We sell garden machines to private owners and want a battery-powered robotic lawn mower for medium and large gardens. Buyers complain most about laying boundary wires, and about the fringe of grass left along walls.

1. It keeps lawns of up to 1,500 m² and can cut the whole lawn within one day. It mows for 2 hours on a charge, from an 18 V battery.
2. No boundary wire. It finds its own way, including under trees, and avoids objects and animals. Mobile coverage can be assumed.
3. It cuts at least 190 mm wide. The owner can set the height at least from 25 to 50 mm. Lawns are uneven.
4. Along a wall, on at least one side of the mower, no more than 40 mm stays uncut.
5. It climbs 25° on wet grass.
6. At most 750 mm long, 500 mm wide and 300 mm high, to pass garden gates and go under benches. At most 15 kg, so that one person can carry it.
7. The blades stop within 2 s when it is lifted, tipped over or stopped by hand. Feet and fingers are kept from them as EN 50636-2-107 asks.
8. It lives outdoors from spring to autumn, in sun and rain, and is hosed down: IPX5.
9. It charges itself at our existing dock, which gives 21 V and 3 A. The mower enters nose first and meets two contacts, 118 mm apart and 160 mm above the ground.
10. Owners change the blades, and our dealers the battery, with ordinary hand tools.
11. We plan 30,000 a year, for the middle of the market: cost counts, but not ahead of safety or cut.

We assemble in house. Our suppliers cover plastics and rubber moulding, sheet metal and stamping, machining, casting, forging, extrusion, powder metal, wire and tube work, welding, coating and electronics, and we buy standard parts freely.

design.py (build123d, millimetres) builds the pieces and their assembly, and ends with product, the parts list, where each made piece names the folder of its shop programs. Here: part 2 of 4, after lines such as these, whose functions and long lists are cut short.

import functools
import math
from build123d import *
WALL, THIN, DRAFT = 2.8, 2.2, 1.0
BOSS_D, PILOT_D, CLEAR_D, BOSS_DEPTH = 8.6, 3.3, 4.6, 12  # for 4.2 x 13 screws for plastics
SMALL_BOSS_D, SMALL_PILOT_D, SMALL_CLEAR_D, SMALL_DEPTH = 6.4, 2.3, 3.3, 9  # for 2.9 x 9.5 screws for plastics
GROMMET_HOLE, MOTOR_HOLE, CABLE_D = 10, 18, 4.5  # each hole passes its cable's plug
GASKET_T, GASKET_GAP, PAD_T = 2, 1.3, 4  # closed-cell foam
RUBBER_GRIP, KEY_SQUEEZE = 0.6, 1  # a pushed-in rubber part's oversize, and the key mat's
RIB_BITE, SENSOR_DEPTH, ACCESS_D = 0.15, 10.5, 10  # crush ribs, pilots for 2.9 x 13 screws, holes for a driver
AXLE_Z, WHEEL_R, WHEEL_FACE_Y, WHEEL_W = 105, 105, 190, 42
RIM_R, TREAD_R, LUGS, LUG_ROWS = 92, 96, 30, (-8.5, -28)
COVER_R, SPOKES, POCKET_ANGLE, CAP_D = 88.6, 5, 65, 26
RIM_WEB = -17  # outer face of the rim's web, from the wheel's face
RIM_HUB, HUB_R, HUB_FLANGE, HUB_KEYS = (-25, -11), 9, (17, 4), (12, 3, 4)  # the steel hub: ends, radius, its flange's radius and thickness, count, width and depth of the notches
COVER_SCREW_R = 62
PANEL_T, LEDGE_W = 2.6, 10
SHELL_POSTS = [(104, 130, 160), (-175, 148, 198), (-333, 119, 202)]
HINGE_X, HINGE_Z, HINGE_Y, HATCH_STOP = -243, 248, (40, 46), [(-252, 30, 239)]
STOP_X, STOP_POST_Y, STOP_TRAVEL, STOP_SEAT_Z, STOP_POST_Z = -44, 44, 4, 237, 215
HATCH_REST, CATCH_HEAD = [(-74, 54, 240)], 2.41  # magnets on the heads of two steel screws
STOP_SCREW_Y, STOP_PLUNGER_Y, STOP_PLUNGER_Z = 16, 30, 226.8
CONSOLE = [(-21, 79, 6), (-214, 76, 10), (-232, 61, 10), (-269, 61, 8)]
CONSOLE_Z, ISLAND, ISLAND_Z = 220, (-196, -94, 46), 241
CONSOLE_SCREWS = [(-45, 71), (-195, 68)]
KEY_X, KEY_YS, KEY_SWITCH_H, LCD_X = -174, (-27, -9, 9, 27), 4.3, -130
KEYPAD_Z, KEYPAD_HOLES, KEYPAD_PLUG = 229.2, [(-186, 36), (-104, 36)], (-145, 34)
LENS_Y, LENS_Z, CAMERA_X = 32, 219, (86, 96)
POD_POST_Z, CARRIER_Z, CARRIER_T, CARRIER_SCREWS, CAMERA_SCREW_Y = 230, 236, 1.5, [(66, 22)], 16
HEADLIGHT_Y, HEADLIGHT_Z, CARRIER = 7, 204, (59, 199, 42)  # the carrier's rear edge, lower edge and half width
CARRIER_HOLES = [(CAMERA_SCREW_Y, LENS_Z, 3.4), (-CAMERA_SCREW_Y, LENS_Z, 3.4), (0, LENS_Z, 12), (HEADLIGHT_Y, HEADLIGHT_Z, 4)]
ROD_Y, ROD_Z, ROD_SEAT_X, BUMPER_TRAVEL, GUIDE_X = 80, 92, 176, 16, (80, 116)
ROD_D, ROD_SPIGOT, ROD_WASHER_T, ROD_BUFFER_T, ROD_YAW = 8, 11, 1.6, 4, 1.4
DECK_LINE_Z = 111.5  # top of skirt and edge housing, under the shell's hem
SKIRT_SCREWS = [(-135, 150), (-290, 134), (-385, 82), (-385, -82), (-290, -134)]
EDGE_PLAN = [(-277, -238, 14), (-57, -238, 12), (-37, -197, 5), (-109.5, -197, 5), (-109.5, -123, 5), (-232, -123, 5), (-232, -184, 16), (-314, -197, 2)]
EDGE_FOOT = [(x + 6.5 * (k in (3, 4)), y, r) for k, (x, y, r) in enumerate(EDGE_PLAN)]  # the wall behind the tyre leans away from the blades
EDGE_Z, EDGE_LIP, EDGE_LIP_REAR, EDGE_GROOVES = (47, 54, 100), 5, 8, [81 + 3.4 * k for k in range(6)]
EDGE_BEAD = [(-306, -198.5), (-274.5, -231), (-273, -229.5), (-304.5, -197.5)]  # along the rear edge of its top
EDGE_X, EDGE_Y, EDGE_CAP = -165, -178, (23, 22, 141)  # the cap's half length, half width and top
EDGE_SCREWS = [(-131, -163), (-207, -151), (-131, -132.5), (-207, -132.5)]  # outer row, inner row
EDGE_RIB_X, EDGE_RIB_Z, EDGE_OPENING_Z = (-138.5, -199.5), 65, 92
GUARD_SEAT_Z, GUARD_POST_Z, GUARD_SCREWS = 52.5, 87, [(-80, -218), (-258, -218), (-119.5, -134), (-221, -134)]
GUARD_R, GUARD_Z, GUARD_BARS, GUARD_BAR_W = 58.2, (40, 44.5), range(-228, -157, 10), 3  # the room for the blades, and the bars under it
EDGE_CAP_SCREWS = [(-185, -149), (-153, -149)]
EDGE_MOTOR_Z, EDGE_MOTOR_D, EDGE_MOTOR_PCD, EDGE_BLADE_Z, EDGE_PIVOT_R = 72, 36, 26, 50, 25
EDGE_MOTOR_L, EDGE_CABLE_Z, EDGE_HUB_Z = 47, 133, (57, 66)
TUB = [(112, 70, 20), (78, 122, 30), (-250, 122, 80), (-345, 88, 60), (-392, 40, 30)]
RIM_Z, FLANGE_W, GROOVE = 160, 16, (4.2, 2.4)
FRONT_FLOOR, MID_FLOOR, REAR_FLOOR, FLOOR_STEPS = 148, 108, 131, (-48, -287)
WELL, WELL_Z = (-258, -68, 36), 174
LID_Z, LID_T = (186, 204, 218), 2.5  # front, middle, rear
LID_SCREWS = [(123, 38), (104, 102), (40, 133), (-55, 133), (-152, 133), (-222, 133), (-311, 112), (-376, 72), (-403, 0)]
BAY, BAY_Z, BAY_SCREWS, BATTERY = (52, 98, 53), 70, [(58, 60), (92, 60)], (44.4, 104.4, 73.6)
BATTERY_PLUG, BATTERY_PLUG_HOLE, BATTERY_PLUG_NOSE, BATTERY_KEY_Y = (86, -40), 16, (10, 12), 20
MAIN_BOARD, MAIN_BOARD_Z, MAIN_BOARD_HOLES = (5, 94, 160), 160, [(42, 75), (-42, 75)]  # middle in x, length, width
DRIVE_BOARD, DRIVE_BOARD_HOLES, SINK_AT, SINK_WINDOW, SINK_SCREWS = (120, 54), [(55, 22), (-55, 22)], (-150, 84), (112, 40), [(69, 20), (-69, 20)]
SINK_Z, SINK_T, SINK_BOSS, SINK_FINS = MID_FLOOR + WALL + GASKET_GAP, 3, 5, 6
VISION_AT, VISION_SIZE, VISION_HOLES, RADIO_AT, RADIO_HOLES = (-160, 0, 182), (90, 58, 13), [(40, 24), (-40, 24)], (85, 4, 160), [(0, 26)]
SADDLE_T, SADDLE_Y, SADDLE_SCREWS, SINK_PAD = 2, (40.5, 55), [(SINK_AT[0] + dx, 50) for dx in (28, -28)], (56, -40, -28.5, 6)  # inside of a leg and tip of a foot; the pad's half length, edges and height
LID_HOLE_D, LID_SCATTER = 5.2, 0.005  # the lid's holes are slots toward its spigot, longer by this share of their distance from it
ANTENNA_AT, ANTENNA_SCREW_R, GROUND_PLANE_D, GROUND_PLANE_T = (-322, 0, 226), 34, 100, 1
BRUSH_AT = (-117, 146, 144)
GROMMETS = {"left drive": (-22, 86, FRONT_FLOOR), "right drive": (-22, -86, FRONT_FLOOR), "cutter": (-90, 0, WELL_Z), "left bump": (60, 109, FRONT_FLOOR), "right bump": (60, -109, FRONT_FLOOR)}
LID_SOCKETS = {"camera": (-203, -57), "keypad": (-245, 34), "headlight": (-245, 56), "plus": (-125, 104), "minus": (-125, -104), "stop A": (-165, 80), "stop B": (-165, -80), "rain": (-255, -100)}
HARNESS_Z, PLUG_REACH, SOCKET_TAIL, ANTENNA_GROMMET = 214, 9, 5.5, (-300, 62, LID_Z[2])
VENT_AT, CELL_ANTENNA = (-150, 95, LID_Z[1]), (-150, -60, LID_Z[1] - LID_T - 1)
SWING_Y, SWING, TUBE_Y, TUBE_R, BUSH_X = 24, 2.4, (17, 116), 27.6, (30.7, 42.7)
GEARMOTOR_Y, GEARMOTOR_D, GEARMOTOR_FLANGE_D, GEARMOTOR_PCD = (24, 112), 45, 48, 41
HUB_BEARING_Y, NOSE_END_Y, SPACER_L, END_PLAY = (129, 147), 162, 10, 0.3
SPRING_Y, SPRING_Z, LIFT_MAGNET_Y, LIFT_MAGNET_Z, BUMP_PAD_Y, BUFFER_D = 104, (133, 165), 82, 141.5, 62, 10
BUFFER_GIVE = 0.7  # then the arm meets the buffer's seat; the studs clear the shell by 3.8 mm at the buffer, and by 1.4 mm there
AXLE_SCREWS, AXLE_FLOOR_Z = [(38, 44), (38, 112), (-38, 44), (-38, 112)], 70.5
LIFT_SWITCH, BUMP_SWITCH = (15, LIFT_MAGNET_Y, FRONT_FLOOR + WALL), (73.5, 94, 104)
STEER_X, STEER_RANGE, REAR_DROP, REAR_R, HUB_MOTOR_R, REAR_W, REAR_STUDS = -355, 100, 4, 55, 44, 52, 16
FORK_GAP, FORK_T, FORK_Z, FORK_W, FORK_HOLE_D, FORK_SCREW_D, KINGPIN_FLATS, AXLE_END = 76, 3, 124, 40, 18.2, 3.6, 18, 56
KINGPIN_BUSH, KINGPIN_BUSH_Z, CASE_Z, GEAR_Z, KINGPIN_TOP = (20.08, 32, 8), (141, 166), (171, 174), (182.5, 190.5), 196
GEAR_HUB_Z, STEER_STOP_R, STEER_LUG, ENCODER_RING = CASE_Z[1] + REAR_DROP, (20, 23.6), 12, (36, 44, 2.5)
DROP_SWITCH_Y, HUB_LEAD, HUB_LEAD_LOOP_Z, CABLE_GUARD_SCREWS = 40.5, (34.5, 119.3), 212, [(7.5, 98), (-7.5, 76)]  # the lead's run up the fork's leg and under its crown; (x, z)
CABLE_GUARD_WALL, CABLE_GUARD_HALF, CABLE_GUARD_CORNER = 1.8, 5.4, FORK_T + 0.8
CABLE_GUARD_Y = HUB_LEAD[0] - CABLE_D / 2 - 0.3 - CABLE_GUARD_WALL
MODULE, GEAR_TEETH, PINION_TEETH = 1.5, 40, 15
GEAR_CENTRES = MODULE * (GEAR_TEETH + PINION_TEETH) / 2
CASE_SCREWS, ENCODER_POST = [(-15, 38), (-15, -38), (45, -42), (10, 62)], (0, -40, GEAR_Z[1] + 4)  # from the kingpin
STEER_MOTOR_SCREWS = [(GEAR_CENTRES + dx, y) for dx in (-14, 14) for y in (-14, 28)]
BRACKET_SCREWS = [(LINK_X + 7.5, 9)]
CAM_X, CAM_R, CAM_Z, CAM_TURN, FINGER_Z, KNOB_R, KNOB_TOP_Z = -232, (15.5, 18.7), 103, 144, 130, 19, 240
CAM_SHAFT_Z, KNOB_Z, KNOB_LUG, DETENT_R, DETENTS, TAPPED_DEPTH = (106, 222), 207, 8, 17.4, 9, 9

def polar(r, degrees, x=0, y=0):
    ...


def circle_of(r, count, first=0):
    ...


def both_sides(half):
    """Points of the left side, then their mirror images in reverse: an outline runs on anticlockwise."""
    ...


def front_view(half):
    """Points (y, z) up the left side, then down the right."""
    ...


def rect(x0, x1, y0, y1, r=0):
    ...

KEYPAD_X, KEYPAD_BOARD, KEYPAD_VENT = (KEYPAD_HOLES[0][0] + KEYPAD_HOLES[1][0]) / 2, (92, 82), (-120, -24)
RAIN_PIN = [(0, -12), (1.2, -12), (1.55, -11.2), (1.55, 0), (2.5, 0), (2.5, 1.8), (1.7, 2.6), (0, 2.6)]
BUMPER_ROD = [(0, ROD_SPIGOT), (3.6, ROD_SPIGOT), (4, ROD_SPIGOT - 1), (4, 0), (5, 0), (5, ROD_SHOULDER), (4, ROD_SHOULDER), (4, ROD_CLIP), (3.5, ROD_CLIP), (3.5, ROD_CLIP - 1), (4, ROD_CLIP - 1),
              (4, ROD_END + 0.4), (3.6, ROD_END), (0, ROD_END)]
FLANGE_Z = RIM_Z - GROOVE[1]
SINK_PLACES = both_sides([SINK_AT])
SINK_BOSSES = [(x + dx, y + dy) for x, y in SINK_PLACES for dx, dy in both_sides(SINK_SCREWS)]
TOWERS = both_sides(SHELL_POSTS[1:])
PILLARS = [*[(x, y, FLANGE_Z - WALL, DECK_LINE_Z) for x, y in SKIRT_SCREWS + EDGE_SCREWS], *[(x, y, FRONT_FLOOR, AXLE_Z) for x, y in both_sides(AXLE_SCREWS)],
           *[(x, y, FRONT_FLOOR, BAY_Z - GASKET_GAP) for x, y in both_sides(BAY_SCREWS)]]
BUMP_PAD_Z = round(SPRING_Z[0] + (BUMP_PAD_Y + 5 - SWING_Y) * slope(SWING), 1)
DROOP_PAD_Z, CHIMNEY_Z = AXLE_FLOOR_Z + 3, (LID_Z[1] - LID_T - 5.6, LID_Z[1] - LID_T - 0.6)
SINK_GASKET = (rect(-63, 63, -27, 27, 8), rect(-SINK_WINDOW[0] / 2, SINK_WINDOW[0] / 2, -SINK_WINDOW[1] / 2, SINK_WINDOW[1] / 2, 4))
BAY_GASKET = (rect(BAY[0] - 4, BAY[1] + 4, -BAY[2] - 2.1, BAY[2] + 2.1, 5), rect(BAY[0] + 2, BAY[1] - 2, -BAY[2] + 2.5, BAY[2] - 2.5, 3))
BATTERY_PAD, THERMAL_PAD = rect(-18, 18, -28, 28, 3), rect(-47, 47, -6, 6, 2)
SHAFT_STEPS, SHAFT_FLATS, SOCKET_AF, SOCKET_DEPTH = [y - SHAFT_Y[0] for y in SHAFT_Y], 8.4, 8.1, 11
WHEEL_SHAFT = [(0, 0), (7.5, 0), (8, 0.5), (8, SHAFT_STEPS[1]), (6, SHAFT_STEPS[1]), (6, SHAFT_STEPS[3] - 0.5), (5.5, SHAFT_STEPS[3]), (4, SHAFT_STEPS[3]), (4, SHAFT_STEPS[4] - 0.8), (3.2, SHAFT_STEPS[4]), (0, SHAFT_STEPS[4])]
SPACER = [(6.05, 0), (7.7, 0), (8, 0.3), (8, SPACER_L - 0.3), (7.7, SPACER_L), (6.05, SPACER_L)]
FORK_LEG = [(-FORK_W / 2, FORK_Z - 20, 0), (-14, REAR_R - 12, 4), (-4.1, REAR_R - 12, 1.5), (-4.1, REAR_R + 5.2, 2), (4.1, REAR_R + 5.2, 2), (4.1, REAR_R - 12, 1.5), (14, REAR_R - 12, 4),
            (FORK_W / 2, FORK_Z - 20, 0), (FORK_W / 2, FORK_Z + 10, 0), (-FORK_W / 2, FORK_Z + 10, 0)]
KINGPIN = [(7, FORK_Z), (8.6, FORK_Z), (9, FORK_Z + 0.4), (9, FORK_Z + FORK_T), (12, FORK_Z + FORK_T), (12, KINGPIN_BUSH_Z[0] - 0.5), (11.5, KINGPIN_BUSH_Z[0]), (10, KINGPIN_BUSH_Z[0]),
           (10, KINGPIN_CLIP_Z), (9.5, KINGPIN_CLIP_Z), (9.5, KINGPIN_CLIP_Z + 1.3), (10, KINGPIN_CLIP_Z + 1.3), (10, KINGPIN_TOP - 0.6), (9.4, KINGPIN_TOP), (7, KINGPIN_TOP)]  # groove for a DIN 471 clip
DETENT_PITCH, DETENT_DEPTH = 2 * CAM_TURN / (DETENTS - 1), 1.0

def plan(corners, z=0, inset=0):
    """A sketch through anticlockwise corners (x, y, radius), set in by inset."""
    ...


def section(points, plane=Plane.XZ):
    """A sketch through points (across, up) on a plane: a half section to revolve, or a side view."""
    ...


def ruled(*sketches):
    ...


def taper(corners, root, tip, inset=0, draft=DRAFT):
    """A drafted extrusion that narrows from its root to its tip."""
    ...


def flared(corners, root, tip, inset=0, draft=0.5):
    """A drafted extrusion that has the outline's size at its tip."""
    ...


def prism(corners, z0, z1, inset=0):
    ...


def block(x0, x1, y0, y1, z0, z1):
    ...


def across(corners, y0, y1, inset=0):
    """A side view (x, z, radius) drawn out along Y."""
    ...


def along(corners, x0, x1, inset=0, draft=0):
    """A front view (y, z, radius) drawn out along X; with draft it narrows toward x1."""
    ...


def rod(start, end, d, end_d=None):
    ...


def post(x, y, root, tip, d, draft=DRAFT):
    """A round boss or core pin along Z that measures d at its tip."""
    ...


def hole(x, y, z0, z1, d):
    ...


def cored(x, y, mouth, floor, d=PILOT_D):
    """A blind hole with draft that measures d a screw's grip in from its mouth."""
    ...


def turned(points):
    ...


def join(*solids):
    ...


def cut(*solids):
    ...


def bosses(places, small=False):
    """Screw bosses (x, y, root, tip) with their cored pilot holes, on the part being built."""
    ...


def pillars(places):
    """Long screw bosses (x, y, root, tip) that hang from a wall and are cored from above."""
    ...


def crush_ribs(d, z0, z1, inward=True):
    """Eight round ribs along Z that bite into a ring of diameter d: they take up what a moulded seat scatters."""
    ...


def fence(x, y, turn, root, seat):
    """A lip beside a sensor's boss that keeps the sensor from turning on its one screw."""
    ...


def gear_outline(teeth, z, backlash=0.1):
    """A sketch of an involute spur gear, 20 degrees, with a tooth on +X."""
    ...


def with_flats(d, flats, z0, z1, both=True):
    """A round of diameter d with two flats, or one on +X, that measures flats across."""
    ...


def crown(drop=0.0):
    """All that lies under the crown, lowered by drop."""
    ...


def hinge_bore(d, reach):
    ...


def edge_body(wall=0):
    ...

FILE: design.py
def edge_well(wall=0):
    return post(EDGE_X, EDGE_Y, DECK_LINE_Z + (0.5 if not wall else -1), EDGE_MOTOR_Z - wall, EDGE_MOTOR_D + 0.6 + 2 * wall)


def edge_grooves():
    return [block(-285, -50, -250, -229, z - 0.8, z + 0.8) - prism(EDGE_PLAN, 0, 130, 0.9) for z in EDGE_GROOVES]


def edge_opening():
    return taper(rect(-225, -112.5, -130, -110), 40, EDGE_OPENING_Z, 0, 3)


def make_edge_housing():
    """Its blades are fixed at a height of 50 mm, just over the guard: it trims the border, and the next lane overlaps that strip."""
    roof, (front, rear) = DECK_LINE_Z - 1, EDGE_RIB_X
    with BuildPart() as housing:
        add(edge_body())
        cut(edge_body(WALL), *edge_grooves())
        join(taper(EDGE_BEAD, DECK_LINE_Z - 0.5, DECK_LINE_Z + 2, 0, 8))
        cut(edge_opening())  # toward the main disc
        # a deep rib beside each pair of screws carries the outer wall, and the motor's well hangs between the two
        ribs = [*[flared(rect(x - 0.6, x + 0.6, -250, -128), roof, EDGE_RIB_Z, 0, 0.55) for x in EDGE_RIB_X], flared(rect(rear, front, EDGE_Y - 0.6, EDGE_Y + 0.6), roof, EDGE_MOTOR_Z, 0, 0.55),
                flared(rect(EDGE_X - 0.6, EDGE_X + 0.6, -250, EDGE_Y), roof, EDGE_MOTOR_Z, 0, 0.55), *[taper(rect(x - 1, x + 1, -129, -120), roof, EDGE_OPENING_Z, 0, 0.55) for x in EDGE_RIB_X]]
        join(edge_well(THIN), *[rib & edge_body(WALL / 2) for rib in ribs], *[post(x, y, roof, GUARD_POST_Z, 6.6, 0.6) for x, y in GUARD_SCREWS])
        cut(edge_well(), hole(EDGE_X, EDGE_Y, 60, 75, 16.2), *[hole(EDGE_X + x, EDGE_Y + y, 60, 75, 3.4) for x, y in circle_of(EDGE_MOTOR_PCD / 2, 3, 90)],
            *[hole(x, y, 105, 113, CLEAR_D) for x, y in EDGE_SCREWS], *[hole(x, y, 105, 113, SMALL_CLEAR_D) for x, y in EDGE_CAP_SCREWS], hole(*TOWERS[-1][:2], 105, 113, ACCESS_D),
            *[cored(x, y, GUARD_POST_Z, DECK_LINE_Z - WALL, 2.9) for x, y in GUARD_SCREWS])
    return housing.part


def guard_dish():
    """The room in which the edge blades turn."""
    return Pos(EDGE_X, EDGE_Y) * turned([(0, GUARD_Z[1]), (GUARD_R - 1.2, GUARD_Z[1]), (GUARD_R, EDGE_Z[0] + WALL), (GUARD_R, EDGE_Z[0] + WALL + 0.1), (0, EDGE_Z[0] + WALL + 0.1)])


def make_edge_guard():
    """The lip under the housing. Its floor and bars let grass in by 7 mm slots, and keep fingers and toes 85 mm from the open side of the blades."""
    (low, lip, _), bottom, half = EDGE_Z, GUARD_Z[0], GUARD_BAR_W / 2
    outside, wider = block(-340, -30, -260, -199, 0, 100), [(x - EDGE_LIP_REAR * (k in (0, len(EDGE_FOOT) - 1)), y, r) for k, (x, y, r) in enumerate(EDGE_FOOT)]
    with BuildPart() as guard:
        add(taper(EDGE_FOOT, low, GUARD_SEAT_Z, -1))
        join(taper(wider, low, low + 3.5, -EDGE_LIP) & outside, taper(EDGE_FOOT, low, lip, -2.6) & outside)
        cut(taper(EDGE_FOOT, lip + 1, GUARD_SEAT_Z, -1.15), taper(EDGE_FOOT, GUARD_SEAT_Z, low + WALL, 1.2), post(EDGE_X, EDGE_Y, lip, low - 1, 2 * GUARD_R - 0.3),
            block(EDGE_X - 36, EDGE_X + 36, -140, -110, 0, 100))
        # bars along the way of travel, a tie across them, and hollow posts for the screws
        dish = Pos(EDGE_X, EDGE_Y) * turned([(0, bottom), (GUARD_R, bottom), (GUARD_R + 3.6, low), (GUARD_R + 3.6, low + WALL), (0, low + WALL)]) - guard_dish()
        bars = [*[rect(-240, -90, y - half, y + half) for y in GUARD_BARS], rect(EDGE_X - half, EDGE_X + half, GUARD_BARS[0], GUARD_BARS[-1])]
        join(*[dish & taper(bar, low + WALL, bottom, -0.1) for bar in bars], *[post(x, y, low + 1, GUARD_POST_Z, 7.6) for x, y in GUARD_SCREWS])
        cut(*[post(x, y, low - 1, GUARD_POST_Z + 1, 3.9, 0.6) for x, y in GUARD_SCREWS])
    return guard.part


def edge_cap_body(wall=0):
    a, b, top = EDGE_CAP
    outline = rect(EDGE_X - a, EDGE_X + a, EDGE_Y - b, EDGE_Y + b, 5)
    return ruled(plan(outline, DECK_LINE_Z - wall, wall - 0.4), plan(outline, top - 4 - wall * 0.4, wall), plan(outline, top - wall, 3.5 + wall * 0.4))


def make_edge_motor_cap():
    a, b, _ = EDGE_CAP
    with BuildPart() as cap:
        add(edge_cap_body())
        join(taper(rect(EDGE_X - a - 7, EDGE_X + a + 1.5, EDGE_Y - b - 2.5, EDGE_Y - 6, 5), DECK_LINE_Z, DECK_LINE_Z + 2.5) & block(-300, 0, -300, -184, 0, 200))
        join(*[s for x, y in EDGE_CAP_SCREWS for s in (post(x, y, DECK_LINE_Z, DECK_LINE_Z + 11, SMALL_BOSS_D), taper(rect(x - 1, x + 1, y - 11, y), DECK_LINE_Z, DECK_LINE_Z + 11))])
        cut(edge_cap_body(THIN), *[cored(x, y, DECK_LINE_Z, DECK_LINE_Z + SMALL_DEPTH, SMALL_PILOT_D) for x, y in EDGE_CAP_SCREWS], edge_cable_way())
    return cap.part


def edge_cable_way():
    return across([(EDGE_X - 4, 100), (EDGE_X + 4, 100), (EDGE_X + 3.2, EDGE_CABLE_Z + 4, 3), (EDGE_X - 3.2, EDGE_CABLE_Z + 4, 3)], EDGE_Y + 10, EDGE_Y + 40)


# ---------------------------------------------------------------- front wheels: Z is the axle, pointing outward from the wheel's face

def hub_outline(z0, z1):
    count, width, depth = HUB_KEYS
    return hole(0, 0, z0, z1, 2 * HUB_FLANGE[0]).cut(*[Rot(0, 0, 360 / count * k) * prism(rect(HUB_FLANGE[0] - depth, HUB_FLANGE[0] + 3, -width / 2, width / 2, 1), z0, z1) for k in range(count)])


def hub_blank():
    middle, half = RIM_WEB - WALL / 2, HUB_FLANGE[1] / 2
    return hole(0, 0, *RIM_HUB, 2 * HUB_R) + hub_outline(middle - half, middle + half)


def hub_bore(z0, z1):
    return with_flats(12.05, SHAFT_FLATS + 0.05, z0, z1)


def make_wheel_hub():
    """The nut clamps it, steel on steel, against the bearings; the rim is moulded round its notched flange."""
    with BuildPart() as hub:
        add(hub_blank())
        cut(hub_bore(*RIM_HUB))
    return hub.part


def make_rim():
    web, hub0, inner, boss, rise = RIM_WEB, RIM_HUB[0], RIM_R - WALL, HUB_FLANGE[0] + 2, HUB_FLANGE[1] / 2 + 1.8 - WALL / 2
    with BuildPart() as rim:
        revolve(section([(0, web - WALL - rise), (boss - 1, web - WALL - rise), (boss, web - WALL), (inner, web - WALL), (inner + 0.4, -WHEEL_W), (RIM_R - 0.3, -WHEEL_W), (RIM_R, web - WALL), (RIM_R - 0.2, 0),
                         (inner + 0.2, 0), (inner - 0.1, web), (boss, web), (boss - 1, web + rise), (0, web + rise)]), Axis.Z)
        join(*[Rot(0, 0, POCKET_ANGLE + 18 + 36 * k) * taper(rect(22, inner + 1, -1, 1), web - 1, web - 17, 0, 0.6) for k in range(2 * SPOKES)])
        join(*[Rot(0, 0, POCKET_ANGLE + 18 + 36 * k) * taper(rect(8, 23, -0.8, 0.8), web - 1, hub0 + 0.3, 0, 0.6) for k in range(2 * SPOKES)])  # low enough to pass the swing arm's nose
        cut(hub_blank(), *[hole(x, y, web - 4, web + 1, SMALL_CLEAR_D) for x, y in cover_screws()])
    return rim.part


def cover_screws():
    return circle_of(COVER_SCREW_R, SPOKES, POCKET_ANGLE + 180 / SPOKES)


def lug(k, row):
    """One stud of the tread; the inner row is staggered by half a pitch."""
    z = LUG_ROWS[row]
    stud = ruled(plan(rect(-4.8, 4.8, z - 7.5, z + 7.5, 3), TREAD_R - 1), plan(rect(-2.4, 2.4, z - 4.5, z + 4.5, 1.2), WHEEL_R - 0.03))
    return Rot(0, 0, 360 / LUGS * (k + row / 2)) * (Plane.YZ * stud)


def make_front_tyre():
    with BuildPart() as tyre:
        revolve(section([(RIM_R - 0.3, -WHEEL_W), (TREAD_R - 1.5, -WHEEL_W), (TREAD_R - 0.3, -WHEEL_W + 1), (TREAD_R, RIM_WEB - WALL), (TREAD_R - 0.3, -1), (TREAD_R - 1.5, 0), (RIM_R - 0.2, 0), (RIM_R, RIM_WEB - WALL)]), Axis.Z)
        join(*[lug(k, row) for k in range(LUGS) for row in (0, 1)])
    return tyre.part


def cover_body(wall=0):
    """A shallow dish with a hub and five sunk pockets, each with a ridge down its middle; with a wall, the room behind it."""
    dish = turned([(0, -20), (COVER_R - wall, -20), (COVER_R - wall - 0.3, -1 - wall), (21, 3 - wall), (0, 3 - wall)])
    pocket = ruled(plan([(27, -2, 0), (78, -14, 0), (78, 14, 0), (27, 2, 0)], -11 - wall, -wall), plan([(20, -7, 0), (84, -25, 0), (84, 25, 0), (20, 7, 0)], 3.5, -wall * 1.2))
    ridge = ruled(plan([(15, -2, 0), (90, -7.5, 0), (90, 7.5, 0), (15, 2, 0)], -12 - wall, wall * 0.5), plan([(15, -1.4, 0), (90, -4.5, 0), (90, 4.5, 0), (15, 1.4, 0)], -7 - wall, wall * 0.5))
    return dish.cut(*[Rot(0, 0, POCKET_ANGLE + 360 / SPOKES * k) * (pocket - ridge) for k in range(SPOKES)])


def make_wheel_cover():
    with BuildPart() as cover:
        add(cover_body() - cover_body(2))
        cut(turned([(COVER_R - 3, -7), (COVER_R - 3, -21), (COVER_R + 1, -21), (COVER_R + 1, -7)]), hole(0, 0, 1.8, 4, CAP_D + 0.4), hole(0, 0, -5, 4, 22.1))
        join(*[post(x, y, -1, RIM_WEB, SMALL_BOSS_D, 0.6) for x, y in cover_screws()])
        cut(*[cored(x, y, RIM_WEB, -2.5, SMALL_PILOT_D) for x, y in cover_screws()])
    return cover.part


def make_hub_cap():
    with BuildPart() as cap:
        revolve(section([(0, 3.4), (CAP_D / 2 - 0.4, 3), (CAP_D / 2, 1.8), (11, 1.8), (11, 0.95), (11.45, 0.8), (11.45, 0.3), (10.6, -3), (9.6, -3), (9.5, 1.6), (0, 1.6)]), Axis.Z)
    return cap.part


# ---------------------------------------------------------------- console, boards and small fittings

def console_body(wall=0):
    return flared(both_sides(CONSOLE), 264 + wall, CONSOLE_Z + wall, wall + 0.6, DRAFT)


def console_island(wall=0):
    return taper(rect(ISLAND[0], ISLAND[1], -ISLAND[2], ISLAND[2], 5), CONSOLE_Z + (1 if not wall else -1), ISLAND_Z - wall, wall)


def make_console():
    guides = [(STOP_X, side * STOP_POST_Y) for side in (1, -1)]
    with BuildPart() as console:
        add((console_body() & crown(PANEL_T + 0.15)) - console_body(THIN))
        join(console_island(), *[post(x, y, CONSOLE_Z + 1, STOP_POST_Z, 12.4) for x, y in guides],
             *[flared(rect(HINGE_X - 3.4, HINGE_X + 3.4, *sorted(side * y for y in (HINGE_Y[1] + 0.6, HINGE_Y[1] + 3.8))), CONSOLE_Z + 1, HINGE_Z + 3.9) for side in (1, -1)],
             *[post(STOP_X, side * STOP_SCREW_Y, CONSOLE_Z + 1, CONSOLE_Z + 12.5, SMALL_BOSS_D) for side in (1, -1)], *[flared(rect(x, x + 8, y - 0.8, y + 0.8), CONSOLE_Z + 1, z) for x, y, z in both_sides(HATCH_STOP)])
        cut(console_island(THIN), hinge_bore(2.95, 70), hole(CAM_X, 0, CONSOLE_Z - 1, CONSOLE_Z + 4, 2 * KNOB_R + 3), *[post(x, y, CONSOLE_Z + 4, STOP_POST_Z, 8.7, 0.55) for x, y in guides],
            *[hole(STOP_X, side * STOP_PLUNGER_Y, CONSOLE_Z - 1, CONSOLE_Z + 4, 5.2) for side in (1, -1)], *[hole(x, y, CONSOLE_Z - 1, CONSOLE_Z + 4, CLEAR_D) for x, y in both_sides(CONSOLE_SCREWS)],
            *[cored(STOP_X, side * STOP_SCREW_Y, CONSOLE_Z, CONSOLE_Z + SENSOR_DEPTH, SMALL_PILOT_D) for side in (1, -1)],
            prism(rect(LCD_X - 15, LCD_X + 15, -24, 24, 2), ISLAND_Z - 4, ISLAND_Z + 1), *[hole(KEY_X, y, ISLAND_Z - 4, ISLAND_Z + 1, 11.6) for y in KEY_YS])
        bosses([(x, y, ISLAND_Z - 1, KEYPAD_Z + 1.6) for x, y in both_sides(KEYPAD_HOLES)], small=True)
        join(*[post(x, y, CONSOLE_Z + 1, z - CATCH_HEAD, SMALL_BOSS_D, 0.6) for x, y, z in both_sides(HATCH_REST)])
        cut(*[cored(x, y, z - CATCH_HEAD, CONSOLE_Z + THIN, SMALL_PILOT_D) for x, y, z in both_sides(HATCH_REST)])
        # a tick for each cutting height
        cut(*[Pos(CAM_X, 0) * Rot(0, 0, DETENT_PITCH * k - CAM_TURN) * block(KNOB_R + 3, KNOB_R + 8, -0.5, 0.5, CONSOLE_Z + THIN - 0.4, CONSOLE_Z + 4) for k in range(DETENTS)])
    return console.part


def make_keypad_cover():
    """Welded to the console, it shuts the keypad board into the island; the lead leaves by a grommet, and a membrane vents the room."""
    outline = rect(ISLAND[0], ISLAND[1], -ISLAND[2], ISLAND[2], 5)
    with BuildPart() as cover:
        add(taper(outline, CONSOLE_Z, CONSOLE_Z - LID_T, -1))
        join(taper(outline, CONSOLE_Z, CONSOLE_Z + 2, THIN + 0.2) - prism(outline, CONSOLE_Z, CONSOLE_Z + 3, THIN + 1.6))
        cut(*[hole(x, y, CONSOLE_Z - 4, CONSOLE_Z + 1, GROMMET_HOLE) for x, y in (KEYPAD_PLUG, KEYPAD_VENT)])
    return cover.part


def make_key_mat():
    """The keypad board squeezes its skirt, and so seals it against the console."""
    top, board = ISLAND_Z - THIN, KEYPAD_Z + 1.6
    outline, foot = rect(KEY_X - 8.6, KEY_X + 8.6, -36.1, 36.1, 4), board - KEY_SQUEEZE
    with BuildPart() as mat:
        extrude(plan(outline, foot), top - foot)
        join(*[post(KEY_X, y, top, ISLAND_Z + 1.5, 10.6, 3) for y in KEY_YS])
        cut(prism(outline, foot, top - 0.8, 2.4))
        join(*[post(KEY_X, y, top, board + KEY_SWITCH_H + 0.2, 4, 3) for y in KEY_YS])
    return mat.part


def bare_board(length, width, holes):
    with BuildPart() as board:
        with BuildSketch():
            RectangleRounded(length, width, 3)
            with Locations(holes):
                Circle(1.6, mode=Mode.SUBTRACT)
        extrude(amount=1.6)
    return board.part


def make_keypad_board():
    return bare_board(*KEYPAD_BOARD, [(x - KEYPAD_X, y) for x, y in both_sides(KEYPAD_HOLES)])


def make_main_board():
    return bare_board(*MAIN_BOARD[1:], both_sides(MAIN_BOARD_HOLES))


def make_drive_board():
    return bare_board(*DRIVE_BOARD, both_sides(DRIVE_BOARD_HOLES))


def make_camera_carrier():
    t, back, top, (rear, low, half) = CARRIER_T, CAMERA_X[0], CARRIER_Z, CARRIER
    with BuildPart() as carrier:
        add(across([(back - t, low), (back, low), (back, top, 2 * t), (rear, top), (rear, top - t), (back - t, top - t, t)], -half, half))
        cut(*[hole(x, y, top - 3, top + 1, SMALL_CLEAR_D) for x, y in both_sides(CARRIER_SCREWS)], *[rod((back - 3, y, z), (back + 1, y, z), d) for y, z, d in CARRIER_HOLES])
    return carrier.part


def make_rain_sensor_pin():
    with BuildPart() as pin:
        revolve(section(RAIN_PIN), Axis.Z)
    return pin.part


def make_bumper_rod():
    """Along Z from the face that seats on the bumper; it slides in the tub on its thinner length."""
    with BuildPart() as pin:
        revolve(section(BUMPER_ROD), Axis.Z)
    return pin.part


# ---------------------------------------------------------------- tub and lid


def tub_body(wall=0):
    front, rear = FLOOR_STEPS
    side = [(-420, REAR_FLOOR), (rear - 1, REAR_FLOOR, 3), (rear + 1, MID_FLOOR, 6), (front - 2, MID_FLOOR, 6), (front, FRONT_FLOOR, 1), (140, FRONT_FLOOR), (140, 200), (-420, 200)]
    return taper(both_sides(TUB), FLANGE_Z, MID_FLOOR - 5, wall, 1.5) & across(side, -150, 150, wall)


def deck_well(wall=0):
    """The room under the tub for the cutter motor, its links and the height cam."""
    back, front, half = WELL
    side = [(-300, 90), (-20, 90), (-20, FRONT_FLOOR), (front, FRONT_FLOOR, 1), (front - 1, WELL_Z, 3), (-300, WELL_Z)]
    return taper([(back, -half, 14), (FLOOR_STEPS[0] + 3, -half), (FLOOR_STEPS[0] + 3, half), (back, half, 14)], 100, WELL_Z + 10, -wall) & across(side, -60, 60, -wall)


def spring_tower(y, wall=0):
    return post(0, y, FRONT_FLOOR + (1 if wall else -1), SPRING_Z[1] + wall, 16 + 2 * wall, 2)


def tower_bore(x, y, z, wall=0):
    return post(x, y, FLANGE_Z - WALL + (1 if wall else -1), z - WALL + wall, 9.6 + 2 * wall)


def ear(x, y, r=8, reach=20):
    """A tab of the flange that reaches a boss outside it."""
    turn = math.degrees(math.atan2(y, x - min(max(x, -300), 0)))
    return Pos(x, y) * Rot(0, 0, turn) * prism([(-reach, -r - 2), (r, -r, r - 1), (r, r, r - 1), (-reach, r + 2)], FLANGE_Z - WALL, FLANGE_Z)


def guide_bore(y):
    """The left rod's rear hole locates the bumper; the other three are slots, so that a hit on a corner slews it without binding."""
    r, spare, middle = ROD_D / 2 + 0.15, 0 if y > 0 else 0.5, sum(GUIDE_X) / 2
    slot = lambda play, x0, x1: along(rect(y - r - play, y + r + play, ROD_Z - r, ROD_Z + r, r - 0.05), x0, x1)
    return slot(spare, GUIDE_X[0] - 2, middle) + slot(spare + ROD_YAW, middle, 200)


def chimney_bore():
    """Open to the deck's well; an O-ring in its mouth seals round the lid's spigot, however the lid bows."""
    seat, top = CHIMNEY_Z
    return Pos(CAM_X, 0) * turned([(0, WELL_Z + 3), (6.3, WELL_Z + 3), (6.6, seat), (7.58, seat), (7.63, top - 0.8), (8.3, top), (0, top)])


def edge_cable_hole():
    return rod((EDGE_X, -112, EDGE_CABLE_Z), (EDGE_X, -200, EDGE_CABLE_Z), MOTOR_HOLE)

@functools.cache
def make_tub():
    outline, floor, bay = both_sides(TUB), FRONT_FLOOR + WALL, rect(BAY[0], BAY[1], -BAY[2], BAY[2], 3)
    sides = (1, -1)
    with BuildPart() as tub:
        add(tub_body())
        # flange with the gasket's groove, and its ears
        join(prism(outline, FLANGE_Z - WALL, FLANGE_Z, -FLANGE_W), prism(outline, FLANGE_Z, RIM_Z, -GROOVE[0] - 1.8) - prism(outline, FLANGE_Z, RIM_Z, -GROOVE[0]), prism(outline, FLANGE_Z, RIM_Z) - prism(outline, FLANGE_Z, RIM_Z, WALL))
        join(*[ear(x, y, 9) for x, y, _ in both_sides(SHELL_POSTS)], *[ear(x, y, 7.5) for x, y in SKIRT_SCREWS + both_sides([BRUSH_AT[:2]])], *[ear(x, y, 7.5, -y - 130) for x, y in EDGE_SCREWS[:2]])
        # guides of the bumper's rods
        guides = [rect(*GUIDE_X, side * ROD_Y - 10.5, side * ROD_Y + 10.5, 2.6) for side in sides]
        join(*[flared(g, FLANGE_Z - 1, ROD_Z - 9, 0.1) - taper(g, ROD_Z - 10, FLANGE_Z - WALL, 2.5, 0.55) for g in guides])
        # webs from the side walls to the pillars that stand in a row
        join(*[flared(rect(x - 0.9, x + 0.9, *sorted((math.copysign(119, y), y))), FLANGE_Z - 1, DECK_LINE_Z + 0.5) for x, y in SKIRT_SCREWS[:1] + EDGE_SCREWS[:2]])
        cut(tub_body(WALL))
        join(deck_well(WALL) & block(-300, FLOOR_STEPS[0] - 1.5, -60, 60, MID_FLOOR + 1, 200), *[spring_tower(side * SPRING_Y, 2.4) for side in sides], *[tower_bore(*t, 2.4) for t in TOWERS],
             post(STEER_X, 0, REAR_FLOOR + 1, REAR_FLOOR + 8, 45))
        cut(deck_well(), *[spring_tower(side * SPRING_Y) for side in sides], *[tower_bore(*t) for t in TOWERS])
        # battery bay with the rib that keys the pack, and the saddles of the swing axles
        join(flared(bay, FRONT_FLOOR + 1, BAY_Z, -2.2) - taper(bay, BAY_Z, FRONT_FLOOR + 1, -0.2, 0.5), flared(rect(BAY[1] - 2.2, BAY[1] + 1, BATTERY_KEY_Y - 0.6, BATTERY_KEY_Y + 0.6), FRONT_FLOOR + 1, BAY_Z + 3),
             *[flared(rect(*sorted((side * x, side * (x + 2))), -35, 35), FRONT_FLOOR + 1, AXLE_Z) for x in (BUSH_X[0] + 0.4, BUSH_X[1] - 2) for side in sides],
             *[post(0, side * BUMP_PAD_Y, FRONT_FLOOR + 1, BUMP_PAD_Z + BUFFER_GIVE, 13.6) for side in sides], *[post(x, y, FRONT_FLOOR + 1, z, 7.4, 1.2) for x, y, z in both_sides([BUMP_SWITCH])],
             *[fence(x, y, 90, FRONT_FLOOR + 1, z) for x, y, z in both_sides([BUMP_SWITCH])], *[fence(x, y, 180, FRONT_FLOOR + 1, z) for x, y, z in both_sides([LIFT_SWITCH])])
        pillars(PILLARS)
        # bosses: outside the wall, under the floor, and standing inside
        join(*[post(x, y, RIM_Z, RIM_Z - 14, BOSS_D) for x, y in both_sides(LID_SCREWS)], *[post(x, y, FLANGE_Z - 1, z, BOSS_D + 1) for x, y, z in both_sides(SHELL_POSTS[:1])],
             *[post(x, y, SINK_Z, SINK_Z - 14, BOSS_D) for x, y in SINK_BOSSES], *[post(x, y, FLANGE_Z - 1, z, BOSS_D) for x, y, z in both_sides([BRUSH_AT])],
             *[post(x, y, FRONT_FLOOR + 1, FRONT_FLOOR + 14.5, BOSS_D) for x, y in both_sides(BRACKET_SCREWS)], *[post(x, y, FRONT_FLOOR + 1, z - SENSOR_DEPTH - 2, SMALL_BOSS_D) for x, y, z in both_sides([LIFT_SWITCH])],
             *[post(STEER_X + x, y, REAR_FLOOR + 1, CASE_Z[0], 9.4, 1.2) for x, y in CASE_SCREWS], post(CAM_X, 0, WELL_Z + 1, CHIMNEY_Z[1], 19.8))
        bosses([*[(MAIN_BOARD[0] + x, y, floor - 1, MAIN_BOARD_Z) for x, y in both_sides(MAIN_BOARD_HOLES)], *[(RADIO_AT[0] + x, RADIO_AT[1] + y, floor - 1, RADIO_AT[2]) for x, y in both_sides(RADIO_HOLES)]], small=True)
        # ribs across the side pockets and the rear floor
        join(*[flared(rect(x - 0.8, x + 0.8, *sorted((side * 37.5, side * 119))), MID_FLOOR + 1, MID_FLOOR + 20) for x in (-238, -64) for side in sides],
             *[flared(rect(STEER_X - 0.8, STEER_X + 0.8, *sorted((side * 21, side * 73))), REAR_FLOOR + 1, REAR_FLOOR + 7) for side in sides])
        cut(*[cored(x, y, RIM_Z, RIM_Z - BOSS_DEPTH) for x, y in both_sides(LID_SCREWS)], *[hole(x, y, z - 7, z + 1, CLEAR_D) for x, y, z in both_sides(SHELL_POSTS)],
            *[cored(x, y, SINK_Z, SINK_Z - BOSS_DEPTH) for x, y in SINK_BOSSES], *[cored(x, y, z, z + BOSS_DEPTH) for x, y, z in both_sides([BRUSH_AT])],
            *[cored(x, y, FRONT_FLOOR - 1, FRONT_FLOOR + BOSS_DEPTH) for x, y in both_sides(BRACKET_SCREWS)], *[cored(x, y, z, z - SENSOR_DEPTH, SMALL_PILOT_D) for x, y, z in both_sides([LIFT_SWITCH])],
            *[cored(x, y, z, z + SENSOR_DEPTH, SMALL_PILOT_D) for x, y, z in both_sides([BUMP_SWITCH])], *[post(x, y, floor + 1, z + SENSOR_DEPTH + 2.5, 4, 1.2) for x, y, z in both_sides([BUMP_SWITCH])],
            *[cored(STEER_X + x, y, CASE_Z[0], CASE_Z[0] - BOSS_DEPTH) for x, y in CASE_SCREWS], *[post(STEER_X + x, y, REAR_FLOOR - 1, CASE_Z[0] - 14.5, 5.4, 1.2) for x, y in CASE_SCREWS],
            *[post(0, side * BUMP_PAD_Y, floor + 1, BUMP_PAD_Z + 5.5, 9) for side in sides], *[hole(0, side * BUMP_PAD_Y, BUMP_PAD_Z, BUMP_PAD_Z + 3, BUFFER_D) for side in sides])
        cut(*[rod((side * 25, y, AXLE_Z), (side * 44, y, AXLE_Z), 12) for side in sides for y in (SWING_Y, -SWING_Y)], *[guide_bore(side * ROD_Y) for side in sides], edge_cable_hole(),
            *[hole(x, y, z - 1, z + 4, GROMMET_HOLE if "bump" in name else MOTOR_HOLE) for name, (x, y, z) in GROMMETS.items()], hole(*BATTERY_PLUG, FRONT_FLOOR - 1, floor + 1, BATTERY_PLUG_HOLE),
            *[prism(rect(x - SINK_WINDOW[0] / 2, x + SINK_WINDOW[0] / 2, y - SINK_WINDOW[1] / 2, y + SINK_WINDOW[1] / 2, 4), MID_FLOOR - 1, MID_FLOOR + 4) for x, y in SINK_PLACES],
            hole(STEER_X, 0, REAR_FLOOR - 1, REAR_FLOOR + 4, 37.6), post(STEER_X, 0, REAR_FLOOR + 9, REAR_FLOOR + 3.5, 40.3, 0.5), hole(CAM_X, 0, WELL_Z - 1, WELL_Z + 3, 8.3), chimney_bore())
    return tub.part


def make_lid_gasket():
    """Silicone of 30 Shore A, which the flanges squeeze by 23 % without bending."""
    with BuildPart() as gasket:
        extrude(plan(both_sides(TUB), FLANGE_Z, -GROOVE[0] + 0.8), 3.1)
        extrude(plan(both_sides(TUB), FLANGE_Z, -0.8), 3.1, mode=Mode.SUBTRACT)
    return gasket.part


def lid_body(wall=0):
    front, middle, rear = LID_Z
    side = [(-420, 140), (140, 140), (140, 165), (55, front, 60), (15, front, 4), (5, middle, 8), (-272, middle, 4), (-280, rear, 8), (-420, rear)]
    outline = both_sides(TUB)
    return ruled(plan(outline, RIM_Z - wall, wall), plan(outline, rear + 2, wall + 1.6)) & across(side, -150, 150, wall)


def detent_well(wall=0):
    return post(CAM_X, DETENT_R, KNOB_Z - 0.6 if wall else KNOB_Z, KNOB_Z - 18 - wall, 6 + 2 * wall, 0.5)


def lid_slot(x, y):
    """The spigot fixes the lid; shrinkage and heat move each hole along the line from it."""
    r, spare = LID_HOLE_D / 2, LID_SCATTER * math.hypot(x - CAM_X, y) / 2
    return Pos(x, y) * Rot(0, 0, math.degrees(math.atan2(y, x - CAM_X))) * prism(rect(-r - spare, r + spare, -r, r, r - 0.05), RIM_Z - 1, RIM_Z + 3.5)


@functools.cache
def make_lid():
    top = LID_Z[1]
    with BuildPart() as lid:
        add(lid_body())
        extrude(plan(both_sides(TUB), RIM_Z, -FLANGE_W - 0.5), 3)
        cut(lid_body(LID_T))
        join(post(CAM_X, 0, top - 1, KNOB_Z, 13.5), detent_well(2), Pos(CAM_X, 0) * prism(knob_stop_sector(), top - 1, KNOB_Z + 3))
        join(Pos(CAM_X, 0) * turned([(0, CHIMNEY_Z[0] - 2), (5.3, CHIMNEY_Z[0] - 2), (5.98, CHIMNEY_Z[0] - 1), (6.06, top - 1), (0, top - 1)]))
        join(*[flared(rect(x - 0.8, x + 0.8, -119, 119), top - 1, top - 7) for x in (-105, -212)])
        bosses([(ANTENNA_AT[0] + x, y, LID_Z[2] - 1, ANTENNA_AT[2]) for x, y in circle_of(ANTENNA_SCREW_R, 3)], small=True)
        cut(*[lid_slot(x, y) for x, y in both_sides(LID_SCREWS)], *[hole(x, y, z - 4, z + 1, GROMMET_HOLE) for x, y, z in [*[(*p, top) for p in LID_SOCKETS.values()], ANTENNA_GROMMET, VENT_AT]],
            hole(CAM_X, 0, CHIMNEY_Z[0] - 3, KNOB_Z + 1, 8.3), detent_well())
    return lid.part


def sector(r0, r1, a0, a1):
    return [polar(r0, a0), polar(r1, a0), polar(r1, (a0 + a1) / 2), polar(r1, a1), polar(r0, a1)]


def knob_stop_sector():
    return sector(10, 15, CAM_TURN + KNOB_LUG, 360 - KNOB_LUG - CAM_TURN)


def make_ground_plane():
    with BuildPart() as plane:
        with BuildSketch():
            Circle(GROUND_PLANE_D / 2)
            with Locations(circle_of(ANTENNA_SCREW_R, 3)):
                Circle(SMALL_CLEAR_D / 2, mode=Mode.SUBTRACT)
        extrude(amount=GROUND_PLANE_T)
    return plane.part


def sink_pad_holes():
    return [(x - SINK_AT[0], y - SINK_AT[1]) for x, y in SADDLE_SCREWS]


def make_heat_sink():
    half, inner, outer, high = SINK_PAD
    with BuildPart() as sink:
        add(taper(rect(-75, 75, -28, 28, 6), 0, SINK_T, 0, 3))
        join(taper(rect(-48, 48, -7, 7, 3), SINK_T, SINK_T + SINK_BOSS - 2, 0, 5), *[post(x, y, SINK_T, SINK_T + SINK_BOSS, 6.6, 3) for x, y in both_sides(DRIVE_BOARD_HOLES)],
             *[taper(rect(-53, 53, y - 1.45, y + 1.45, 1.2), 0, -15, 0, 2.2) for y in [6.6 * (k - (SINK_FINS - 1) / 2) for k in range(SINK_FINS)]])
        fillet([e for face in (sink.faces().filter_by(Plane.XY).group_by(Axis.Z)[k] for k in (1, 2)) for f in face for wire in f.inner_wires() for e in wire.edges()], 0.8)
        join(taper(rect(-half, half, inner, outer, 3), 0, high, 0, 3), taper(rect(-half, half, inner, -24, 3), 0, SINK_T, 0, 3))  # the seat of the heat saddle's foot
        cut(*[post(x, y, SINK_T, 0, CLEAR_D, 3) for x, y in both_sides(SINK_SCREWS)], *[hole(x, y, SINK_T + SINK_BOSS - 6, SINK_T + SINK_BOSS, 3) for x, y in both_sides(DRIVE_BOARD_HOLES)],
            *[hole(x, y, 0, high, 3) for x, y in sink_pad_holes()])
    return sink.part


def make_heat_saddle():
    """It spans the deck's well, and leads the vision computer's 6 W down to both heat sinks, through thermal paste, with a rise of about 10 K."""
    t, (leg, tip), top, foot, half = SADDLE_T, SADDLE_Y, VISION_AT[2], SINK_Z + SINK_PAD[3], VISION_SIZE[0] / 2
    outer, inner = [(tip, foot + t), (leg + t, foot + t, t), (leg + t, top, 2 * t)], [(leg, top - t, t), (leg, foot, 2 * t), (tip, foot)]
    with BuildPart() as saddle:
        add(along([*front_view(outer), *[(-p[0], *p[1:]) for p in inner[::-1]], *inner], VISION_AT[0] - half, VISION_AT[0] + half))
        cut(*[hole(VISION_AT[0] + x, y, top - 3, top + 1, 3.4) for x, y in both_sides(VISION_HOLES)], *[hole(x, y, foot - 1, foot + 3, 4) for x, y in both_sides(SADDLE_SCREWS)])
    return saddle.part


def die_cut(thickness, outline, window=None):
    with BuildPart() as flat:
        extrude(plan(outline), thickness)
        if window:
            extrude(plan(window), thickness, mode=Mode.SUBTRACT)
    return flat.part


def make_heat_sink_gasket():
    return die_cut(GASKET_T, *SINK_GASKET)


def make_battery_gasket():
    return die_cut(GASKET_T, *BAY_GASKET)


def make_battery_pad():
    return die_cut(PAD_T, BATTERY_PAD)


def make_battery_cover():
    top, outline = BAY_Z - GASKET_GAP, rect(BAY[0] - 7.2, BAY[1] + 7.2, -67, 67, 8)
    with BuildPart() as cover:
        add(taper(outline, top, top - WALL))
        join(taper(rect(BAY[0] + 2, BAY[1] - 2, -BAY[2] + 2.5, BAY[2] - 2.5, 3), top, top + 2.4) - prism(rect(BAY[0] + 3.6, BAY[1] - 3.6, -BAY[2] + 4.1, BAY[2] - 4.1, 2), top, top + 3))
        join(*[taper(rect(x, x + 2.4, -58, 58, 1), top, top + 14, 0, 0.6) for x in (BAY[0] - 7, BAY[1] + 4.6)])  # keep the long sides flat on the gasket
        cut(*[hole(x, y, top - 4, top + 1, CLEAR_D) for x, y in both_sides(BAY_SCREWS)])
    return cover.part


# ---------------------------------------------------------------- front axle

def axle_trough(wall=0):
    x = BUSH_X[0] + 0.1 + WALL
    return across([(-x + 0.6, AXLE_FLOOR_Z - WALL, 20), (x - 0.6, AXLE_FLOOR_Z - WALL, 20), (x + 0.1, AXLE_Z + 6), (-x - 0.1, AXLE_Z + 6)], -140, 140, wall)


def make_axle_cover():
    seats = [((side * (BUSH_X[0] - 1), y, AXLE_Z), (side * 44.5, y, AXLE_Z)) for side in (1, -1) for y in (SWING_Y, -SWING_Y)]
    with BuildPart() as cover:
        add(axle_trough())
        join(block(-45, 45, -130, 130, AXLE_Z - WALL, AXLE_Z), *[rod((a[0] * 1.1, *a[1:]), b, 17) for a, b in seats])
        add(taper(rect(-44, 44, -122, 122, 6), AXLE_Z, 60, 0, 0.8), mode=Mode.INTERSECT)
        cut(axle_trough(WALL), *[rod(a, b, 12) for a, b in seats], *[hole(x, y, AXLE_Z - 4, AXLE_Z + 1, CLEAR_D) for x, y in both_sides(AXLE_SCREWS)],
            *[hole(0, y, AXLE_FLOOR_Z - 4, AXLE_FLOOR_Z + 1, 8) for y in (-60, 0, 60)])  # drains
        join(*[hole(0, y, AXLE_FLOOR_Z - 1, AXLE_FLOOR_Z + 1.8, 13.6) - hole(0, y, AXLE_FLOOR_Z, DROOP_PAD_Z, BUFFER_D) for y in (SPRING_Y, -SPRING_Y)])
    return cover.part


def round_y(points):
    """A half section (radius, y) turned about the front axle."""
    return Solid.revolve(section(points, Plane.XY.offset(AXLE_Z)), 360, Axis((0, 0, AXLE_Z), (0, 1, 0)))


def gearmotor_screws():
    return circle_of(GEARMOTOR_PCD / 2, 4, 45)


def seat_ribs(y0, y1):
    return [Plane((0, 0, AXLE_Z), (1, 0, 0), (0, 1, 0)) * rib for rib in crush_ribs(28, y0, y1)]


def arm_inner_bore():
    a = HUB_BEARING_Y[0] + 8
    bore = round_y([(0, -40), (25, -40), (25, TUBE_Y[0]), (GEARMOTOR_FLANGE_D / 2 + 0.15, GEARMOTOR_Y[1]), (14.25, GEARMOTOR_Y[1]), (14.06, a - 8), (14.06, a), (12.2, a), (12.1, a + 5), (0, a + 5)])
    bore = bore.cut(*seat_ribs(a - 7.4, a + 1))
    return bore.fuse(*[rod((x, GEARMOTOR_Y[1] - 1, AXLE_Z + z), (x, TUBE_Y[1], AXLE_Z + z), 4.4) for x, z in gearmotor_screws()])


def arm_top_cores():
    seat = LIFT_MAGNET_Z
    pins = [hole(0, LIFT_MAGNET_Y, seat, seat + 9, 6.15), post(0, LIFT_MAGNET_Y, seat, SPRING_Z[0] - 0.5, 4.2), post(0, SPRING_Y, seat + 9, SPRING_Z[0] - 1, 4)]
    return block(-5, 5, LIFT_MAGNET_Y - 5, SPRING_Y + 5, seat + 8, seat + 40).fuse(*pins)


def arm_outer_bore():
    """Its shoulder stands back, so that the wheel nut clamps the inner rings without loading the balls."""
    b = HUB_BEARING_Y[1]
    return round_y([(0, b - 5), (12.1, b - 5), (12.2, b - END_PLAY), (14.03, b - END_PLAY), (14.03, b + 8), (14.07, NOSE_END_Y - 0.6), (14.6, NOSE_END_Y), (14.6, 220), (0, 220)]).cut(*seat_ribs(b - 1, b + 7.4))


def trunnion_cores():
    return [rod((side * 70, SWING_Y, AXLE_Z), (side * 27.5, SWING_Y, AXLE_Z), 5.2, 4.4) for side in (1, -1)]


def make_swing_arm():
    top, bottom = SPRING_Z[0], 2 * AXLE_Z - SPRING_Z[0]
    with BuildPart() as arm:
        add(round_y([(0, TUBE_Y[0]), (TUBE_R + 0.3, TUBE_Y[0]), (TUBE_R - 0.2, TUBE_Y[1]), (16.7, TUBE_Y[1]), (16.4, NOSE_END_Y), (0, NOSE_END_Y)]))
        join(*[rod((side * 24, SWING_Y, AXLE_Z), (side * x, SWING_Y, AXLE_Z), d + (x - 24) / 50, d) for side in (1, -1) for x, d in ((BUSH_X[0] - 1.2, 13.4), (BUSH_X[1], 9.7))])
        # gussets of the nose; seats of spring, buffers and magnet
        gusset = [(15, TUBE_Y[1] - 1), (26, TUBE_Y[1] - 1), (26, TUBE_Y[1] + 2), (15, NOSE_END_Y - 12)]
        join(*[Pos(0, 0, AXLE_Z) * Rot(0, 90 * k, 0) * (prism(gusset, -2, 2) & along([(TUBE_Y[1] - 2, -1.3), (NOSE_END_Y, -0.8), (NOSE_END_Y, 0.8), (TUBE_Y[1] - 2, 1.3)], 14, 28)) for k in range(4)])
        join(post(0, SPRING_Y, top - 3, top, 15), post(0, SPRING_Y, top, top + 5, 7, 3), post(0, BUMP_PAD_Y, top - 3, top, 11), post(0, SPRING_Y, bottom + 3, bottom, 11), post(0, LIFT_MAGNET_Y, top - 3, LIFT_MAGNET_Z + 3, 9.5))
        cut(arm_inner_bore(), arm_outer_bore(), *trunnion_cores(), arm_top_cores())
    return arm.part


def make_wheel_shaft():
    flats, end = SHAFT_STEPS[2], SHAFT_STEPS[4]
    with BuildPart() as shaft:
        revolve(section(WHEEL_SHAFT), Axis.Z)
        cut(*[block(*sorted((side * SHAFT_FLATS / 2, side * 7)), -7, 7, flats - 1, end) for side in (1, -1)])
        with BuildSketch():
            RegularPolygon(SOCKET_AF / 2, 6, major_radius=False)
        extrude(amount=SOCKET_DEPTH, mode=Mode.SUBTRACT)
        cut(turned([(0, 0), (SOCKET_AF / 2, 0), (SOCKET_AF / 2, SOCKET_DEPTH + 1), (0, SOCKET_DEPTH + 2.5)]))
    return shaft.part


def make_bearing_spacer():
    with BuildPart() as spacer:
        revolve(section(SPACER), Axis.Z)
    return spacer.part


# ---------------------------------------------------------------- rear wheel and steering: about the kingpin, heights from the lawn


def make_fork():
    a, t = FORK_GAP / 2, FORK_T
    with BuildPart() as fork:
        add(along([(a, 30), (a + t, 30), (a + t, FORK_Z + t, 2 * t), (-a - t, FORK_Z + t, 2 * t), (-a - t, 30), (-a, 30), (-a, FORK_Z, t), (a, FORK_Z, t)], -FORK_W / 2, FORK_W / 2))
        add(across(FORK_LEG, -FORK_GAP, FORK_GAP), mode=Mode.INTERSECT)
        cut(hole(0, 0, FORK_Z - 1, FORK_Z + 4, FORK_HOLE_D), *[rod((x, a - 1, z), (x, a + t + 1, z), FORK_SCREW_D) for x, z in CABLE_GUARD_SCREWS])
    return fork.part


def cable_guard_body(wall=0):
    """With a wall, the channel in it, which is open toward the fork and the axle."""
    (y, z), leg, spare = HUB_LEAD, FORK_GAP / 2, HUB_LEAD[0] - CABLE_GUARD_Y - wall
    top, end = FORK_Z + 3 * wall, -9 + wall
    front = [(leg + wall, REAR_R + 8.5 - 3 * wall), (leg + wall, top, CABLE_GUARD_CORNER), (end, top - 0.6), (end, z - spare + 0.3), (y - spare, z - spare - 0.2, 3.1 * CABLE_D - spare), (y - spare, REAR_R + 8.7 - 3 * wall)]
    return along(front, -9, 9) & Plane.XZ * taper(rect(-CABLE_GUARD_HALF, CABLE_GUARD_HALF, 0, 200), -leg - 3, 10, wall, 0.6)


def make_cable_guard():
    """It shuts the hub motor's lead in against the inside of the fork, from the axle to the kingpin's bore."""
    leg, inner = FORK_GAP / 2, CABLE_GUARD_Y
    with BuildPart() as guard:
        add(cable_guard_body())
        join(*[rod((x, leg, z), (x, inner, z), SMALL_BOSS_D + 0.2, SMALL_BOSS_D) for x, z in CABLE_GUARD_SCREWS])
        cut(cable_guard_body(CABLE_GUARD_WALL), *[rod((x, leg, z), (x, inner, z), SMALL_PILOT_D + 0.1, SMALL_PILOT_D - 0.06) for x, z in CABLE_GUARD_SCREWS])
    return guard.part


def make_kingpin():
    with BuildPart() as pin:
        revolve(section(KINGPIN), Axis.Z)
        cut(*[block(*sorted((side * KINGPIN_FLATS / 2, side * 11)), -8, 8, GEAR_HUB_Z + 1, KINGPIN_TOP) for side in (1, -1)])
    return pin.part


def make_kingpin_bush():
    """Oil-filled bronze: the kingpin turns in it, and slides down under the wheel's own weight when the tail is lifted."""
    (bore, d, length), lead_in, land = KINGPIN_BUSH, 0.4, 0.2
    end = [(bore / 2, lead_in), (bore / 2 + land, lead_in), (bore / 2 + land + lead_in, 0), (d / 2 - land - lead_in, 0), (d / 2 - land, lead_in), (d / 2, lead_in)]
    with BuildPart() as bush:
        revolve(section([*end, *[(r, length - z) for r, z in end[::-1]]]), Axis.Z)
    return bush.part


def make_rear_tyre():
    half = REAR_W / 2
    with BuildPart() as tyre:
        revolve(section([(HUB_MOTOR_R + 0.05, -half), (REAR_R - 7, -half), (REAR_R - 5, -half + 3), (REAR_R - 4.6, 0), (REAR_R - 5, half - 3), (REAR_R - 7, half), (HUB_MOTOR_R + 0.05, half)]), Axis.Z)
        studs = [Plane.YZ * ruled(plan(rect(-4.5, 4.5, *z, 2), REAR_R - 6), plan(rect(-2.4, 2.4, z[0] + 1.5, z[1] - 1.5, 1), REAR_R - 0.05)) for z in ((1, half - 3), (3 - half, -1))]
        join(*[Rot(0, 0, 360 / REAR_STUDS * (k + row / 2)) * stud for k in range(REAR_STUDS) for row, stud in enumerate(studs)])
    return tyre.part


def make_steering_case():
    (low, high), (under, top), length, lug = KINGPIN_BUSH_Z, CASE_Z, KINGPIN_BUSH[2], 180 - STEER_LUG - STEER_RANGE
    with BuildPart() as case:
        extrude(plan([(-24, -47, 7), (62, -50, 7), (62, 38, 10), (18, 70, 7), (2, 70, 7), (-24, 42, 7)], under), top - under)
        join(post(0, 0, under, REAR_FLOOR, 37, 0.6), *[flared(sector(*STEER_STOP_R, *sorted((side * lug, side * (lug - 26)))), top, GEAR_Z[1] - 3.5 - REAR_DROP, 0.1, 0.55) for side in (1, -1)])
        x, y, seat = ENCODER_POST
        join(post(x, y, top - 1, seat, SMALL_BOSS_D, 0.6), fence(x, y, 90, top - 1, seat), post(0, DROP_SWITCH_Y, top - 1, under + 12.5, SMALL_BOSS_D))
        cut(cored(x, y, seat, top, SMALL_PILOT_D), cored(0, DROP_SWITCH_Y, under, under + SENSOR_DEPTH, SMALL_PILOT_D), hole(0, DROP_SWITCH_Y - STOP_PLUNGER_Y + STOP_SCREW_Y, under - 1, top + 1, 5.2))
        cut(turned([(0, REAR_FLOOR), (16.5, REAR_FLOOR), (16.1, REAR_FLOOR + 0.5), (15.94, low + length), (14.6, low + length), (14.8, high), (15.95, high), (16.02, top - 0.6), (16.6, top), (0, top)]),
            hole(GEAR_CENTRES, 0, under - 1, top + 1, 14.1), *[hole(x, y, under - 1, top + 1, CLEAR_D) for x, y in CASE_SCREWS + STEER_MOTOR_SCREWS])
        join(*crush_ribs(KINGPIN_BUSH[1], low + 0.6, low + length + 1), *crush_ribs(KINGPIN_BUSH[1], high - 1, top - 1))
    return case.part


def make_steering_gear():
    """The collar for the encoder's ring leaves the 28.4 mm that a DIN 471 clip needs as it is spread."""
    (low, top), (seat, _, high) = GEAR_Z, ENCODER_RING
    with BuildPart() as gear:
        extrude(gear_outline(GEAR_TEETH, low), top - low)
        cut(post(0, 0, low, top - 3, 50))
        join(post(0, 0, top - 1, GEAR_HUB_Z, 23.6, 1.5), hole(0, 0, top, top + high, seat + 0.08) - hole(0, 0, top, top + high, seat - 2.8), *crush_ribs(seat, top - 1, top + 2, False),
             flared(sector(*STEER_STOP_R, 180 - STEER_LUG, 180 + STEER_LUG), top - 2, GEAR_HUB_Z + 0.5, 0, 0.55))
        cut(with_flats(20.2, KINGPIN_FLATS + 0.15, GEAR_HUB_Z, top + 3), hole(0, 0, GEAR_HUB_Z, GEAR_HUB_Z + 1, 20.2))
    return gear.part
